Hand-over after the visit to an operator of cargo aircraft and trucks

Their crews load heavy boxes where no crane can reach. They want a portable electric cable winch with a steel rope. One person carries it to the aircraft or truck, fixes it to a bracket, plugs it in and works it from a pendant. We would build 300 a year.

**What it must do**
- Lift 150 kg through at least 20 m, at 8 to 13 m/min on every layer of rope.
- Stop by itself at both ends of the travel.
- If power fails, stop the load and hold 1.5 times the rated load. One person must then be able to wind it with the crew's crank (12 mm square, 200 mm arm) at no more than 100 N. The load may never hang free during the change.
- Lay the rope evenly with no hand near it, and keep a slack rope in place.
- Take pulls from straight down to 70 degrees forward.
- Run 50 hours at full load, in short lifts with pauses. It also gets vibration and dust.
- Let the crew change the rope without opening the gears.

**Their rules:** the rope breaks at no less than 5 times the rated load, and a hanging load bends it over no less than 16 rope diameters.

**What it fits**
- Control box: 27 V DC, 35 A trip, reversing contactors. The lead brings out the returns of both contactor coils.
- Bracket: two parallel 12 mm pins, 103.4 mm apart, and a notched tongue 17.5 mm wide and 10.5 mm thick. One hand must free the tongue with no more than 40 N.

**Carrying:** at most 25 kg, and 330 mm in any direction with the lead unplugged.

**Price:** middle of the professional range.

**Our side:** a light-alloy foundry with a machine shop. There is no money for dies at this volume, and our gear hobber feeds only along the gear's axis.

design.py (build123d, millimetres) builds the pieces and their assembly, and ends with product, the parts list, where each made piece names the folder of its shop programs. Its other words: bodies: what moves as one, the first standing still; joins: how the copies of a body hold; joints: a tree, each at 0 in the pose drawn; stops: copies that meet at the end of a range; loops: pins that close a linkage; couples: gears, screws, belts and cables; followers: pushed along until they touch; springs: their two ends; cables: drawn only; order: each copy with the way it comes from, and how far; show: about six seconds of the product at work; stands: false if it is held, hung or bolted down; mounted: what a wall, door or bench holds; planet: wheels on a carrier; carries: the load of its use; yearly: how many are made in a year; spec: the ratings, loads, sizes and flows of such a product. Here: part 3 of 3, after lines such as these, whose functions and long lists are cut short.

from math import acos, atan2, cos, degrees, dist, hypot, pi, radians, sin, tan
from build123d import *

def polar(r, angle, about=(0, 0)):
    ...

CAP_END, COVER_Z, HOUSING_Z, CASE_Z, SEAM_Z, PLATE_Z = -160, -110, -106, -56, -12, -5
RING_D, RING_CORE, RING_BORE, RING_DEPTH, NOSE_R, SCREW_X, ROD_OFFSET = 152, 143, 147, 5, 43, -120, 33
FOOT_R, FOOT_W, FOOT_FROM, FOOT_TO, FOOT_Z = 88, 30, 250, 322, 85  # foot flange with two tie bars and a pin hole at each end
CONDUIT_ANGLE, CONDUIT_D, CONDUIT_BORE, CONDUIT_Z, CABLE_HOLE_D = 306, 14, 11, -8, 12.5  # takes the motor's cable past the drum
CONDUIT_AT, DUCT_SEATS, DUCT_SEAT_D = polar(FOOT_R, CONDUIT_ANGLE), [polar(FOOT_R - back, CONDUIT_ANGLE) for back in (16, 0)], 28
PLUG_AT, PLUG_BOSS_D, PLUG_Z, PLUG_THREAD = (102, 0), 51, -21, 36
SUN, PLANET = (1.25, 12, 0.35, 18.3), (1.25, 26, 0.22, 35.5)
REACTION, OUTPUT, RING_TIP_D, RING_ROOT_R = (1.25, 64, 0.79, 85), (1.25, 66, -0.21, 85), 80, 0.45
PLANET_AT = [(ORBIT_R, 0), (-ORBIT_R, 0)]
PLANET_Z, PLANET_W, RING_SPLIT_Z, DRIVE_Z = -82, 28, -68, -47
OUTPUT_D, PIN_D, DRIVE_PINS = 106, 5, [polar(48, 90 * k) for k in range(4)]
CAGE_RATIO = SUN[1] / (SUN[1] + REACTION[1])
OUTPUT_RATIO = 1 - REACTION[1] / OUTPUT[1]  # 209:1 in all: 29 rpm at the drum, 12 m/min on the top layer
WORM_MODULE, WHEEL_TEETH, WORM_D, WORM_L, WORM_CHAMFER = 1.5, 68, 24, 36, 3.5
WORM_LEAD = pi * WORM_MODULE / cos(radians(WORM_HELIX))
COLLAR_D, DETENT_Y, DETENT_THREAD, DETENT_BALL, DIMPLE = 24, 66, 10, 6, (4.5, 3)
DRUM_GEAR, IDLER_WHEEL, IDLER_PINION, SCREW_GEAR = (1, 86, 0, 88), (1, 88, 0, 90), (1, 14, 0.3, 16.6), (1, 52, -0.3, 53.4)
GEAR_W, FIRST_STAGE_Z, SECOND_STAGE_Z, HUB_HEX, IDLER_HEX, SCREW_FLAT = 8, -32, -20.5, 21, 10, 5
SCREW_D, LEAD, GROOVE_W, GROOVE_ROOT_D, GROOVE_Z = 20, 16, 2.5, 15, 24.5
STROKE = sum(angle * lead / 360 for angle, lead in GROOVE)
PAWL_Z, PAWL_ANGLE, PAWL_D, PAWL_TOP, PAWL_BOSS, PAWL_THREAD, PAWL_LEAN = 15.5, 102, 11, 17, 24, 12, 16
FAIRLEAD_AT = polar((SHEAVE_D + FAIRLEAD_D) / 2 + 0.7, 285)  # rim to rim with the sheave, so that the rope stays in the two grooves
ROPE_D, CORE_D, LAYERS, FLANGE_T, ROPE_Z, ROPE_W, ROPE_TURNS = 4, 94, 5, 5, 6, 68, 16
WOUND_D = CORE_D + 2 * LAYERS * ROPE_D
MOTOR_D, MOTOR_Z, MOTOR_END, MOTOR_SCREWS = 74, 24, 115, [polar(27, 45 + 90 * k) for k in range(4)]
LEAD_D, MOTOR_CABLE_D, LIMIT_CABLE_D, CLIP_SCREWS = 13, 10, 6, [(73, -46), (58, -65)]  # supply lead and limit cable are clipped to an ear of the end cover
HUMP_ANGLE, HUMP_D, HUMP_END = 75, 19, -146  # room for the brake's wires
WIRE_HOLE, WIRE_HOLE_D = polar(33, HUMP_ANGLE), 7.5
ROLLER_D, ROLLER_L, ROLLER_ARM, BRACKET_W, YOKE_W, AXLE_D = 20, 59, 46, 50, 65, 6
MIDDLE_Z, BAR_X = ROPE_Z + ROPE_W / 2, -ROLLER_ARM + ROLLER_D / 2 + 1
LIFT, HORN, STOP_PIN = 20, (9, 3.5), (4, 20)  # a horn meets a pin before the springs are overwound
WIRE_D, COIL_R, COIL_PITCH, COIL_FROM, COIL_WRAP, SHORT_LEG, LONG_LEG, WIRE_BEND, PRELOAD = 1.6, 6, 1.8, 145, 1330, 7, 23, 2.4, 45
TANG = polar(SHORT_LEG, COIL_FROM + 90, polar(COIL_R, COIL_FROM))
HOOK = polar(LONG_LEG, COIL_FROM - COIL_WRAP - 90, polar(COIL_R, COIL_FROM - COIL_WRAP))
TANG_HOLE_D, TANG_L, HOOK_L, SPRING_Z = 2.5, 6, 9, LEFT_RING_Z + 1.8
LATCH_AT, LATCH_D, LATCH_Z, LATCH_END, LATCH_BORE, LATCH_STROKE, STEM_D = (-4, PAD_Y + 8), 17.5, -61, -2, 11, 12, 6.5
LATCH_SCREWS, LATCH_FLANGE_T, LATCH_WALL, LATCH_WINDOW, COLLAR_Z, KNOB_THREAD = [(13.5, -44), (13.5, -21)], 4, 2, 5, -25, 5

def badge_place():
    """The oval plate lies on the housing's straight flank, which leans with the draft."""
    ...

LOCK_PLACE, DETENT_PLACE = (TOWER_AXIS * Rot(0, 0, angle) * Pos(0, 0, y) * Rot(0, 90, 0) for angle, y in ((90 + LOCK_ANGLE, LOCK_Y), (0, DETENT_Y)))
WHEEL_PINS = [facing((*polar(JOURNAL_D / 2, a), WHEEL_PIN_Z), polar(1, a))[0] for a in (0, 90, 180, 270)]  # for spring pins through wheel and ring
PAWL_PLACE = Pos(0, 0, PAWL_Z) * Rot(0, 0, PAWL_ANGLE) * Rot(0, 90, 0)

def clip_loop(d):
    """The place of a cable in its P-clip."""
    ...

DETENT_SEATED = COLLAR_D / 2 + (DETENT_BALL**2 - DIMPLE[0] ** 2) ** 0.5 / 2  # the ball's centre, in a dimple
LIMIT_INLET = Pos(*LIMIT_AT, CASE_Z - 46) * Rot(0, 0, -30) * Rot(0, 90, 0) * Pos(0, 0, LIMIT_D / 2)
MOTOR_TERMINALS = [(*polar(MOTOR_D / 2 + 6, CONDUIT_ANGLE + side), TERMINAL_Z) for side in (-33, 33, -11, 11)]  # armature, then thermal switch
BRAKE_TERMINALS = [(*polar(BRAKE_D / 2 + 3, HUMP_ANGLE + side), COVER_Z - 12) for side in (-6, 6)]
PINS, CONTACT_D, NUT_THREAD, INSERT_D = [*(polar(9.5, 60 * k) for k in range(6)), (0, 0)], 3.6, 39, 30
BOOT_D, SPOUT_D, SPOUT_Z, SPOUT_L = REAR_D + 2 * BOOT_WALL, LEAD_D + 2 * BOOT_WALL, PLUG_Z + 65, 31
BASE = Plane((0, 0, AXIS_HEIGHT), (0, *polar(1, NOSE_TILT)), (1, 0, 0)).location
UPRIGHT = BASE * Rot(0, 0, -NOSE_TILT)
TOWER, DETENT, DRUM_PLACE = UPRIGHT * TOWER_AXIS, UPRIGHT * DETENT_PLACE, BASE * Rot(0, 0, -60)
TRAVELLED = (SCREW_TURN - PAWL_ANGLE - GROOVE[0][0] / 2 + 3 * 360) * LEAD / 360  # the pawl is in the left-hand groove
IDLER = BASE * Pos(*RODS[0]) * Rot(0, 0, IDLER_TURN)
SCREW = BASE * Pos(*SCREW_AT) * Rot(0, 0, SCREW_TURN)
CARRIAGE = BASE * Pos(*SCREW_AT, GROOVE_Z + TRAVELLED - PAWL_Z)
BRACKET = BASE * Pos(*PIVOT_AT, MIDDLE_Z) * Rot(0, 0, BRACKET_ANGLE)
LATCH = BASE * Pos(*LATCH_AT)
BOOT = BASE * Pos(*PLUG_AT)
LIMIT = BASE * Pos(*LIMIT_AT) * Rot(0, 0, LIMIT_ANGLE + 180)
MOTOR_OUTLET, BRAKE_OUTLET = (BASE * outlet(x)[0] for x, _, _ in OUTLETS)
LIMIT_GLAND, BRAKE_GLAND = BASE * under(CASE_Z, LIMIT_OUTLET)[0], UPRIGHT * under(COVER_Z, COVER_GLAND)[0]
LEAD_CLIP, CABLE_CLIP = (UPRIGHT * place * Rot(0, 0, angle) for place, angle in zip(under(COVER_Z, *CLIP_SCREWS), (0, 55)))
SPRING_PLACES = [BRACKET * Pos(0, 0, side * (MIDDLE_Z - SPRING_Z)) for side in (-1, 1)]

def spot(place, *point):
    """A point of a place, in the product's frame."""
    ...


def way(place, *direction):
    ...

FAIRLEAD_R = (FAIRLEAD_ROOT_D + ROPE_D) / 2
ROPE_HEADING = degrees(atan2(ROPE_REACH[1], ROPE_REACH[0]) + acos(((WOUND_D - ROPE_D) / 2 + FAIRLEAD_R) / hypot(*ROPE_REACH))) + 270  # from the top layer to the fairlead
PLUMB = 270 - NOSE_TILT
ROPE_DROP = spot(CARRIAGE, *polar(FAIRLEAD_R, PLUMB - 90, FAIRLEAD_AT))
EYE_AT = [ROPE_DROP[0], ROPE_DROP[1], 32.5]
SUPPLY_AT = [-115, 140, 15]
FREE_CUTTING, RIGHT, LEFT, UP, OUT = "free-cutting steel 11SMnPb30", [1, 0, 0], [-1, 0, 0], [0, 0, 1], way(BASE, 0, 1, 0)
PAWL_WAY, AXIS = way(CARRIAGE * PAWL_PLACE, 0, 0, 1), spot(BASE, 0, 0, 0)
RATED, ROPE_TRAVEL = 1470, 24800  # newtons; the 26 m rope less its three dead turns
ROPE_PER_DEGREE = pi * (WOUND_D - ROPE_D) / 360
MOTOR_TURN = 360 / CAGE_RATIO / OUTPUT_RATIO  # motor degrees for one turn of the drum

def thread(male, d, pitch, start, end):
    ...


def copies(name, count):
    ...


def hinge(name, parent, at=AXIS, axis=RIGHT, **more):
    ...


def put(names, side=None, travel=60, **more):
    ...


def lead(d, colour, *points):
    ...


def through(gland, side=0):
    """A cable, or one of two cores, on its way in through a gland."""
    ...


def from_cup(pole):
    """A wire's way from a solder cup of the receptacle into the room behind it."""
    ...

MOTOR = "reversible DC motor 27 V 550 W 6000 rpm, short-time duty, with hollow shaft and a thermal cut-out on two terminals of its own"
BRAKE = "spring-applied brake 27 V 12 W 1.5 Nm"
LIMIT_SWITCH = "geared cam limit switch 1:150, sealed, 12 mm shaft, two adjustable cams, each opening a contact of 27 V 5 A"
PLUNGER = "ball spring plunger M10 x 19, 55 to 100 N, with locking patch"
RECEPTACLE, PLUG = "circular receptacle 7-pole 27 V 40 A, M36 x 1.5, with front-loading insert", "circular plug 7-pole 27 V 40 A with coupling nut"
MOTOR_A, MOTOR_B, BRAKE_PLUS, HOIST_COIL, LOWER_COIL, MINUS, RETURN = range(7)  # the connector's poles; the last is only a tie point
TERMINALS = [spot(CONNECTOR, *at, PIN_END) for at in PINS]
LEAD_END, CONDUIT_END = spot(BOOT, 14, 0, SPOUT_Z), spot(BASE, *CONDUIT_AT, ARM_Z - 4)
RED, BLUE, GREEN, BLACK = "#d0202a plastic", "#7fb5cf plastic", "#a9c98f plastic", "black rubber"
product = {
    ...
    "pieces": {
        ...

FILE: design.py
        "Stop pin": {"bought": "hardened dowel pin ISO 8734, 4 x 20", "material": "hardened steel", "finish": "steel", "grams": 2},
        "Wheel pin": {"bought": "slotted spring pin ISO 8752, 4 x 6", "material": "spring steel", "finish": "blackened steel", "grams": 0.4},
        "Motor": {"bought": MOTOR, "material": "steel", "finish": "black paint", "grams": 2100,
                  "threads": [thread(False, 5, 0.8, (*at, MOTOR_END), (*at, MOTOR_END - 10)) for at in MOTOR_SCREWS]},

        "Motor shaft": {"bought": MOTOR, "material": "steel", "finish": "steel", "grams": 45},
        "Brake": {"bought": BRAKE, "material": "steel", "finish": "zinc steel", "grams": 400},
        "Brake disc": {"bought": BRAKE, "material": "steel", "finish": "blackened steel", "grams": 40},
        "Limit switch": {"bought": LIMIT_SWITCH, "material": "aluminium", "finish": "dark grey paint", "grams": 180},
        "Limit shaft": {"bought": LIMIT_SWITCH, "material": "stainless steel", "finish": "stainless steel", "grams": 45},
        "Detent": {"bought": PLUNGER, "material": "steel", "finish": "blackened steel", "grams": 7,
                   "threads": [thread(True, DETENT_THREAD, 1.5, (0, 0, COLLAR_D / 2 + 1), (0, 0, COLLAR_D / 2 + 20))]},
        "Detent ball": {"bought": PLUNGER, "material": "hardened steel", "finish": "steel", "grams": 1},
        "Shaft seal": {"bought": "radial shaft seal ISO 6194, 12 x 22 x 7, NBR", "material": "rubber NBR", "finish": "black rubber", "grams": 4},
        "Fairlead bush": {"bought": "wrapped bush ISO 3547, PTFE-lined, 12 x 14 x 12", "material": "bronze", "finish": "bronze", "grams": 4},
        "Receptacle": {"bought": RECEPTACLE, "material": "aluminium", "finish": "#8a7560 aluminium", "grams": 55,
                       "threads": [thread(True, PLUG_THREAD, 1.5, (0, 0, PLUG_Z), (0, 0, PLUG_Z - 10)), thread(True, NUT_THREAD, 1.5, (0, 0, PLUG_Z + 8), (0, 0, PLUG_Z + 21))]},
        "Receptacle insert": {"bought": RECEPTACLE, "material": "bakelite", "finish": "#c8502d plastic", "grams": 30},
        "Connector": {"bought": PLUG, "material": "aluminium", "finish": "#b5aca0 aluminium", "grams": 30,
                      "threads": [thread(False, NUT_THREAD, 1.5, (0, 0, PLUG_Z + 8.5), (0, 0, PLUG_Z + 23))]},
        "Connector insert": {"bought": PLUG, "material": "bakelite", "finish": "#c8502d plastic", "grams": 40},
        "Plug boot": {"bought": "right-angle rubber boot for a 32 mm plug and a 13 mm lead", "material": "rubber", "finish": "black rubber", "grams": 25},
        **{name: {"bought": f"worm-drive hose clip DIN 3017, {size} x 9", "material": "stainless steel", "finish": "stainless steel", "grams": grams}
           for name, size, grams in (("Boot clamp", "32-50", 15), ("Lead clamp", "12-22", 10))},
        "Gland": {"bought": "GLAND M12"},  # the brake's two have two-hole sealing inserts
        **{name: {"bought": f"rubber-lined P-clip DIN 3016, {d} x 9", "material": "steel", "finish": "zinc steel", "grams": 5}
           for name, d in (("Lead clip", LEAD_D), ("Cable clip", LIMIT_CABLE_D))},
        **{name: {"bought": f"push-in rubber cable bush {d} x {hole} x 4", "material": "rubber", "finish": "black rubber", "grams": 0.4}
           for name, d, hole in (("Grommet", 6, WIRE_HOLE_D), ("Conduit grommet", MOTOR_CABLE_D, CABLE_HOLE_D))},
        "Supply plug": {"bought": "6-pole plug 27 V 40 A for the control box", "material": "rubber", "finish": "black rubber", "grams": 60},
        "Lock nut": {"bought": "thin lock nut M12x1, 16 across flats", "material": "steel", "finish": "zinc steel", "grams": 4,
                     "threads": [thread(False, PAWL_THREAD, 1, (0, 0, 0), (0, 0, 4))]},
        "Rivet": {"bought": "round head drive rivet 2 x 4 with knurled shank", "material": "steel", "finish": "zinc steel", "grams": 0.2},
        **{name: {"bought": size} for name, size in {
            "Drive pin": "ISO2338 5x16", "Dowel": "ISO2338 5x12", "Roller axle": "ISO2338 6x65",
            "Clip": "DIN6799 10", "Case screw": "ISO4762 M5x45", "Rod screw": "ISO4762 M4x16", "Rod nut": "ISO4032 M6", "Tie screw": "ISO4762 M6x20",
            "Housing screw": "ISO7045 M5x60", "Brake screw": "ISO4762 M4x40", "Brake cap screw": "ISO7045 M4x8", "Motor screw": "ISO4762 M5x12",
            "Cap screw": "ISO7045 M5x16", "Handle bolt": "ISO4017 M6x10", "Handle peg": "ISO2338 4x8", "Latch screw": "ISO7045 M4x10", "Anchor screw": "ISO4026 M5x6",
            "Socket screw": "ISO7045 M5x10", "Stripper screw": "ISO7045 M3x6", "Clip screw": "ISO7045 M4x6", "Limit screw": "ISO4762 M4x12", "Motor gland": "GLAND M16"}.items()},
    },
    "bodies": {
        "frame": ["Frame plate-1"], "crank": ["Worm-1"], "detent": ["Detent ball-1"], "reaction": ["Reaction ring-1", "Worm wheel-1", *copies("Wheel pin", 4)],
        "motor": ["Sun shaft-1", "Motor shaft-1", "Brake disc-1", "Sun bearing inner-1"],
        "cage": ["Cage-1", *copies("Planet pin", 2)], "output": ["Output ring-1"],
        "planet a": ["Planet-1", "Needle bearing-1", "Needle bearing-2"], "planet b": ["Planet-2", "Needle bearing-3", "Needle bearing-4"],
        "drum": ["Drum-1", "Rope-1", *copies("Anchor screw", 3), "Shaft seal-1", "Drive plate-1", *copies("Drive pin", 4), "Drum gear-1", "Hub bearing inner-1", "Barrel bearing inner-1"],
        "idler": ["Idler wheel-1", "Idler pinion-1"], "screw": ["Level screw-1", "Screw gear-1", "Clip-1"], "limit": ["Limit shaft-1", "Screw gear-2", "Clip-2"],
        "carriage": ["Carriage-1", "Sleeve-1", "Fairlead pin-1", "Stripper-1", "Stripper screw-1", "Pawl plug-1", "Lock nut-1"], "pawl": ["Pawl-1"],
        "sheave": ["Sheave-1"], "fairlead": ["Fairlead roller-1", "Fairlead bush-1"], "rope end": ["Rope eye-1"],
        "bracket": ["Roller bracket-1", "Roller axle-1"], "roller": ["Roller-1"], "latch": ["Latch bolt-1", "Latch knob-1"],
    },
    # Screws and nuts go in with thread locker, and the machined joints of the gear housings with liquid sealant
    "joins": [
        ["Rope-1", "Drum-1", "linked"], ["Sleeve-1", "Carriage-1", "press"], ["Fairlead bush-1", "Fairlead roller-1", "press"], ["Roller axle-1", "Roller bracket-1", "press"],
        ["Fairlead pin-1", "Carriage-1", "press"], ["Worm wheel-1", "Reaction ring-1", "press"], ["Shaft seal-1", "Drum-1", "press"], ["Stop pin-1", "Right frame-1", "press"],
        ["Hub bearing inner-1", "Drum-1", "press"], ["Barrel bearing inner-1", "Drum-1", "press"], ["Sun bearing inner-1", "Sun shaft-1", "press"],
        ["Hub bearing outer-1", "Frame plate-1", "press"], ["Sun bearing outer-1", "Planet housing-1", "press"],
        ["Bush-1", "Frame plate-1", "press"], ["Bush-2", "Right frame-1", "press"], ["Bush-3", "Planet housing-1", "press"], ["Grommet-1", "End cover-1", "press"],
        ["Conduit grommet-1", "Frame plate-1", "press"], ["Handle peg-1", "Frame plate-1", "press"], ["Handle peg-2", "Right frame-1", "press"],
        ["Plug boot-1", "Connector insert-1", "press"], ["Boot clamp-1", "Plug boot-1", "press"], ["Lead clamp-1", "Plug boot-1", "press"],
        *[[pin, host, "press"] for name, count, host in (("Planet pin", 2, "Cage-1"), ("Drive pin", 4, "Drive plate-1"), ("Dowel", 4, "Gear case-1"),
                                                         ("Wheel pin", 4, "Worm wheel-1"), ("Wheel pin", 4, "Reaction ring-1"), ("Rivet", 2, "Planet housing-1")) for pin in copies(name, count)],
        *[[needle, f"Planet-{k // 2 + 1}", "press"] for k, needle in enumerate(copies("Needle bearing", 4))],
    ],
    "joints": [
        hinge("crank", "frame", spot(TOWER, 0, 0, 0), UP, holds_by=["Detent ball-1", "Worm-1"]), hinge("reaction", "frame"),
        {"name": "detent", "type": "slide", "on": "frame", "moves": "detent", "at": spot(DETENT, 0, 0, DETENT_SEATED), "axis": way(DETENT, 0, 0, 1), "range": [0, 2]},
        hinge("motor", "reaction", holds_by=["Brake disc-1", "Brake-1"]), hinge("cage", "reaction"), hinge("output", "reaction"),
        hinge("planet a", "cage", spot(UPRIGHT, *PLANET_AT[0], PLANET_Z)), hinge("planet b", "cage", spot(UPRIGHT, *PLANET_AT[1], PLANET_Z)),
        hinge("drum", "frame"), hinge("idler", "frame", spot(IDLER, 0, 0, FIRST_STAGE_Z)), hinge("screw", "frame", spot(SCREW, 0, 0, 0)), hinge("limit", "frame", spot(LIMIT, 0, 0, CASE_Z)),
        {"name": "carriage", "type": "slide", "on": "frame", "moves": "carriage", "at": spot(CARRIAGE, 0, 0, 0), "axis": RIGHT, "range": [-TRAVELLED, STROKE - TRAVELLED]},
        hinge("pawl", "carriage", spot(CARRIAGE * PAWL_PLACE, 0, 0, PAWL_TOP - 3), PAWL_WAY, range=[-4, 4], holds_by="load"),  # its play in one groove; at each end the groove swings it over by 32 degrees
        hinge("sheave", "carriage", spot(CARRIAGE, 0, 0, 0)), hinge("fairlead", "carriage", spot(CARRIAGE, *FAIRLEAD_AT, 0)),  # the rope turns these and the roller by friction
        {"name": "rope end", "type": "cord", "on": "carriage", "moves": "rope end", "at": ROPE_DROP, "axis": [0, 0, -1], "range": [0, ROPE_TRAVEL]},
        # The bracket is lifted by hand to its stop; it also follows the rope down by 20 degrees as the layers run off
        hinge("bracket", "frame", spot(BRACKET, 0, 0, 0), range=[-LIFT, 0]), hinge("roller", "bracket", spot(BRACKET, -ROLLER_ARM, 0, 0)),
        {"name": "latch", "type": "slide", "on": "frame", "moves": "latch", "at": spot(LATCH, 0, 0, COLLAR_Z), "axis": RIGHT, "range": [0, LATCH_STROKE]},
    ],
    "stops": [{"joint": "latch", "at": 0, "between": ["Latch knob-1", "Latch body-1"]}, {"joint": "latch", "at": LATCH_STROKE, "between": ["Latch bolt-1", "Latch body-1"]},
              {"joint": "bracket", "at": 0, "between": ["Roller-1", "Rope-1"]}, {"joint": "bracket", "at": -LIFT, "between": ["Roller bracket-1", "Stop pin-1"]}],
    "followers": [{"joint": "detent", "between": ["Detent ball-1", "Worm-1"], "toward": -1}],
    "loops": [{"between": ["output", "drum"], "at": spot(BASE, *DRIVE_PINS[0], DRIVE_Z - 4), "axis": RIGHT}],  # four drive pins, on which nothing turns
    "couples": [
        {"follows": "reaction", "drive": "crank", "ratio": -1 / WHEEL_TEETH, "between": ["Worm wheel-1", "Worm-1"]},
        {"follows": "cage", "drive": "motor", "ratio": CAGE_RATIO, "between": ["Planet-1", "Sun shaft-1"], "planet": True},
        *[{"follows": name, "drive": "motor", "ratio": -CAGE_RATIO * REACTION[1] / PLANET[1], "between": [copy, "Sun shaft-1"], "planet": True}
          for name, copy in (("planet a", "Planet-1"), ("planet b", "Planet-2"))],
        {"follows": "output", "drive": "cage", "ratio": OUTPUT_RATIO, "between": ["Output ring-1", "Planet-1"], "planet": True},
        {"follows": "idler", "drive": "drum", "ratio": -DRUM_GEAR[1] / IDLER_WHEEL[1], "between": ["Idler wheel-1", "Drum gear-1"]},
        {"follows": "screw", "drive": "idler", "ratio": -IDLER_PINION[1] / SCREW_GEAR[1], "between": ["Screw gear-1", "Idler pinion-1"]},
        {"follows": "limit", "drive": "idler", "ratio": -IDLER_WHEEL[1] / SCREW_GEAR[1], "between": ["Screw gear-2", "Idler wheel-1"]},
        {"follows": "carriage", "drive": "screw", "ratio": LEAD / 360, "left": True, "between": ["Pawl-1", "Level screw-1"]},  # one traverse; the other groove brings it back
        {"follows": "rope end", "drive": "drum", "ratio": -ROPE_PER_DEGREE, "drum": "Drum-1"},  # on the top layer; 25% less on the first
    ],
    "springs": [
        {"copy": "Latch spring-1", "from": ["latch", spot(LATCH, 0, 0, COLLAR_Z)], "to": ["frame", spot(LATCH, 0, 0, LATCH_END - LATCH_WALL)]},
        *[{"copy": f"{name} spring-1", "from": ["frame", spot(place, *TANG, -side * TANG_L)], "to": ["bracket", spot(place, *HOOK, side * (COIL_PITCH * COIL_WRAP / 360 + HOOK_L))]}
          for name, place, side in zip(("Left", "Right"), SPRING_PLACES, (1, -1))],
    ],

    # Pendant, two reversing contactors and a 35 A overload trip are in the separate control box; either contactor also feeds the brake.
    # The hoisting coil returns through the upper limit contact, which opens with the eye 0.3 m from the guide, and the lowering coil through the lower one,
    # which opens at three dead turns. Both coils and the brake then return through the motor's cut-out: if it opens, the motor stops and the brake falls
    "cables": [
        {"d": ROPE_D, "finish": "#6e5d54 steel", "through": [
            ["carriage", spot(CARRIAGE, *polar((WOUND_D - ROPE_D) / 2, ROPE_HEADING + 90, (-SCREW_X, 0)), 0), way(BASE, *polar(1, ROPE_HEADING), 0)],
            *[["carriage", spot(CARRIAGE, *polar(FAIRLEAD_R, a - 90, FAIRLEAD_AT), 0), way(BASE, *polar(1, a), 0)] for a in (ROPE_HEADING, (ROPE_HEADING + PLUMB) / 2, PLUMB)],
            ["rope end", EYE_AT, [0, 0, -1]]]},
        lead(LEAD_D, BLACK, SUPPLY_AT, (-140, 130, 26), (-130, 100, 64), *(spot(LEAD_CLIP * clip_loop(LEAD_D), 0, 0, z) for z in (-10, 8)),
             (-134, 93, 144), (-149, 100, 167), (-137, 105, 209), (-113, 115, 238), (-83, 125, 256), (-49, 130, 257), (4, 156, 249), (32, 146, 243), *(spot(BOOT, r, 0, SPOUT_Z) for r in (38, 26)), LEAD_END),

        # The lead's six wires, inside the boot
        *[lead(d, colour, LEAD_END, (x + 14, y + 2, z + 1), (x, y, z))
          for d, colour, (x, y, z) in zip((3.5, 3.5, 3, 3, 3, 3), (RED, BLACK, GREEN, RED, BLUE, BLUE), TERMINALS)],
        # Motor cable, 2 x 4 + 2 x 0.5 mm2; it reaches the conduit in a wide loop under the tower
        lead(MOTOR_CABLE_D, BLACK, *through(MOTOR_OUTLET)[::-1], (-49, 137, 129), (-63, 143, 106), (-76, 117, 81), (-66, 78, 88), (-51, 70, 105),
             *(spot(BASE, *CONDUIT_AT, z) for z in (SEAM_Z, 0, MIDDLE_Z)), CONDUIT_END),
        *[wire for pole, end, d in zip((MOTOR_A, MOTOR_B, MINUS, RETURN), MOTOR_TERMINALS, (3.4, 3.4, 1.6, 1.6)) for wire in (
            lead(d, BLACK, *from_cup(pole), through(MOTOR_OUTLET)[-1]),
            lead(d, BLACK, CONDUIT_END, *(spot(BASE, *polar(r, CONDUIT_ANGLE), z) for r, z in ((FOOT_R - 2, 101), (72, 103), (47, 103))), spot(BASE, *end)))],
        # Limit switch cable, 3 x 0.5 mm2
        lead(LIMIT_CABLE_D, BLACK, *through(LIMIT_GLAND)[::-1], spot(UPRIGHT, 99, 28, -101), spot(UPRIGHT, 98, -20, -101), spot(UPRIGHT, 88, -52, -104),
             *(spot(CABLE_CLIP * clip_loop(LIMIT_CABLE_D), 0, 0, z) for z in (8, -8)), *(spot(BASE * LIMIT_INLET, 0, 0, z) for z in (36, 16, -4))),
        *[lead(1.6, BLACK, *from_cup(pole), through(LIMIT_GLAND)[-1]) for pole in (HOIST_COIL, LOWER_COIL, RETURN)],
        # The brake's two wires
        *[lead(3, colour, *from_cup(pole), *through(BRAKE_OUTLET, side)[::-1], (-32, 143 + 2 * side, 172), (-20, 144 + 2 * side, 198), (-22, 140 + 2 * side, 220),
               (-40 + 5 * side, 140, 239 - 2 * side), (-75 + 3 * side, 140, 220), (-100, 116 + 2 * side, 164), (-140, 72, 146 + 2 * side), *through(BRAKE_GLAND, side),
               spot(UPRIGHT, 46 + 2 * side, -17, HOUSING_Z + 6), spot(UPRIGHT, 38, 5 + 2 * side, HOUSING_Z + 5), spot(UPRIGHT, *polar(35, HUMP_ANGLE - 10 + 3 * side), HOUSING_Z + 5),
               *(spot(UPRIGHT, *polar(1.5 * side, HUMP_ANGLE + 90, WIRE_HOLE), z) for z in (HOUSING_Z + 1, COVER_Z - 2)), spot(UPRIGHT, *end))
          for pole, colour, side, end in zip((BRAKE_PLUS, RETURN), (RED, GREEN), (-1, 1), BRAKE_TERMINALS)],
    ],
    "order": [
        put("Frame plate-1"), put("Conduit grommet-1", LEFT), put("Bush-1", RIGHT), put(["Hub bearing inner-1", "Hub bearing outer-1"], RIGHT),
        {"group": "drum unit", "steps": [put("Drum-1"), put("Shaft seal-1", RIGHT, 100), put(["Barrel bearing inner-1", "Barrel bearing outer-1"], RIGHT),
                                         put(copies("Anchor screw", 3), way(DRUM_PLACE, 0, 1, 0), 40)]},
        put("@drum unit", RIGHT, 90), put(copies("Tie bar", 2), RIGHT, 100), put(["Tie screw-1", "Tie screw-2"], LEFT),
        put(copies("Guide rod", 2), RIGHT), put("Level screw-1", RIGHT),
        {"group": "bushed fairlead", "steps": [put("Fairlead roller-1"), put("Fairlead bush-1", RIGHT)]},
        {"group": "guide", "steps": [put("Carriage-1"), put("Sheave-1", OUT), put("Sleeve-1", RIGHT), put("@bushed fairlead", way(BASE, 0, -1, 0)),
                                     put("Fairlead pin-1", LEFT), put("Stripper-1", OUT), put("Stripper screw-1", OUT)]},
        put("@guide", RIGHT, 90), put("Pawl-1", PAWL_WAY, 40), put("Pawl plug-1", PAWL_WAY, 30), put("Lock nut-1", PAWL_WAY, 30),
        {"group": "pressure roller", "steps": [put("Roller bracket-1"), put("Roller-1", way(BRACKET, -1, 0, 0)), put("Roller axle-1", RIGHT, 80),
                                               put("Left spring-1", LEFT, 30), put("Right spring-1", RIGHT, 30)]},
        put("@pressure roller", way(BRACKET, 0, 1, 0)),
        {"group": "right side", "steps": [put("Right frame-1"), put(["Bush-2", "Stop pin-1"], LEFT)]},
        put("@right side", RIGHT), put(["Tie screw-3", "Tie screw-4", *copies("Rod nut", 2)], RIGHT), put(["Pivot pin-1", "Conduit-1"], RIGHT, 120),
        put("Screw gear-1", LEFT), put("Clip-1", way(SCREW, 0, -1, 0), 20), put("Idler pinion-1", LEFT), put("Idler wheel-1", LEFT), put("Drum gear-1", LEFT),
        {"group": "output drive", "steps": [put("Drive plate-1"), put(copies("Drive pin", 4), LEFT)]},
        {"group": "case", "steps": [put("Gear case-1"), put(["Dowel-1", "Dowel-2"], LEFT), put(["Dowel-3", "Dowel-4"], RIGHT), put(["Limit switch-1", "Limit shaft-1"], LEFT),
                                    put(copies("Limit screw", 2), LEFT, 70), put("Screw gear-2", RIGHT), put("Clip-2", way(LIMIT, 0, -1, 0), 17)]},
        put("@output drive", LEFT), put("@case", LEFT), put(copies("Case screw", 5) + copies("Rod screw", 2), LEFT), put("Output ring-1", LEFT),
        *[{"group": f"planet {k}", "steps": [put(f"Planet-{k}"), put(f"Needle bearing-{2 * k - 1}", LEFT), put(f"Needle bearing-{2 * k}", RIGHT)]} for k in (1, 2)],
        {"group": "carrier", "steps": [put("Cage-1"), put("@planet 1", way(UPRIGHT, 1, 0, 0)), put("@planet 2", way(UPRIGHT, -1, 0, 0)), put(copies("Planet pin", 2), LEFT)]},
        {"group": "wheel", "steps": [put("Reaction ring-1"), put("Worm wheel-1", LEFT), *[put(f"Wheel pin-{k + 1}", way(UPRIGHT * place, 0, 0, 1), 10) for k, place in enumerate(WHEEL_PINS)]]},
        # The sun shaft is pressed into its bearing at the bench, with the inner ring backed through the housing's lip
        {"group": "housing", "steps": [put("Planet housing-1"), put(["Sun bearing inner-1", "Sun bearing outer-1"], RIGHT), put("Bush-3", UP, 140),
                                       put("Oval plate-1", way(UPRIGHT * badge_place(), 0, 0, 1)), put(copies("Rivet", 2), way(UPRIGHT * badge_place(), 0, 0, 1)),
                                       put("@wheel", RIGHT), put("@carrier", RIGHT), put("Sun shaft-1", RIGHT, 100)]},
        put("@housing", LEFT, 100), put("Worm-1", UP, 130, lead=WORM_LEAD, at=spot(TOWER, 0, 0, 0)), put("Crank socket-1", UP),
        put("Socket screw-1", way(UPRIGHT * LOCK_PLACE, 0, 0, 1), 20), put(["Detent-1", "Detent ball-1"], way(DETENT, 0, 0, 1), 20),
        {"group": "motor unit", "steps": [put("Motor cap-1"), put(["Motor-1", "Motor shaft-1"], LEFT), put(copies("Motor screw", 4), RIGHT)]},
        put("@motor unit", RIGHT, 120), put(copies("Cap screw", 4), RIGHT),
        {"group": "cover", "steps": [put("End cover-1"), put("Grommet-1", RIGHT)]},
        put("@cover", LEFT), put(copies("Housing screw", 5), LEFT, 70), put(["Brake-1", "Brake disc-1"], LEFT), put(copies("Brake screw", 3), LEFT),
        put("Brake cap-1", LEFT), put(["Gland-2", "Gland-3", "Filler plug-1"], LEFT), put(copies("Brake cap screw", 3), LEFT),
        put("Motor gland-1", way(MOTOR_OUTLET, 0, 0, 1), 20), put("Gland-1", way(BRAKE_OUTLET, 0, 0, 1), 20),
        put("Receptacle-1", RIGHT), put("Receptacle insert-1", RIGHT), put(["Connector-1", "Connector insert-1"], RIGHT),
        {"group": "boot unit", "steps": [put("Plug boot-1"), put("Boot clamp-1", LEFT), put("Lead clamp-1", way(BASE, 1, 0, 0))]},
        put("@boot unit", RIGHT),
        put("Handle-1", OUT, 80), put(copies("Handle peg", 2) + copies("Handle bolt", 2), RIGHT, 14),
        {"group": "latch unit", "steps": [put("Latch body-1"), put("Latch spring-1", LEFT), put("Latch bolt-1", LEFT, 80), put("Latch knob-1", RIGHT)]},
        put("@latch unit", OUT), put(copies("Latch screw", 2), OUT), put(["Lead clip-1", "Cable clip-1"], LEFT), put(copies("Clip screw", 2), LEFT),
        # The rope comes with its eye; its tail is threaded through the guide and clamped from outside, and it is wound on under load
        put("Rope-1", in_place="wound"), put("Rope eye-1", [0, 0, -1]), put("Supply plug-1", [0, 1, 0]),
    ],
    "show": [{"move": {"motor": -2 * MOTOR_TURN}, "seconds": 2, "steady": True}, {"move": {"motor": -0.15 * MOTOR_TURN}, "seconds": 2, "steady": True},
             {"move": {"crank": -1440}, "seconds": 1.5, "steady": True}, {"move": {"latch": LATCH_STROKE}, "seconds": 0.4}, {"move": {"latch": 0}, "seconds": 0.3}],
    # A load that hangs, or pulls less than 75 degrees forward of plumb, runs on the fairlead; from there to 82 degrees the rope also runs on the sheave
    "carries": [{"on": ["Rope eye-1"], "newtons": RATED}],
    "spec": {"volts": 27, "watts": 780,
             "work": [{"drive": "motor", "by": "motor", "out": "drum", "newtons": RATED * (WOUND_D - ROPE_D) / 2, "rated": 875},
                      {"drive": "crank", "by": "hand", "out": "drum", "newtons": RATED * (WOUND_D - ROPE_D) / 2, "rated": 20000}],
             "loads": [{"on": "Handle-1", "newtons": 180, "way": OUT},
                       {"on": "Fairlead roller-1", "newtons": 2 * RATED * sin(radians(PLUMB - ROPE_HEADING) / 2), "way": way(BASE, *polar(1, (PLUMB + ROPE_HEADING) / 2 + 90), 0)}]},
    "stands": False, "mounted": ["Frame plate-1", "Right frame-1"],
}
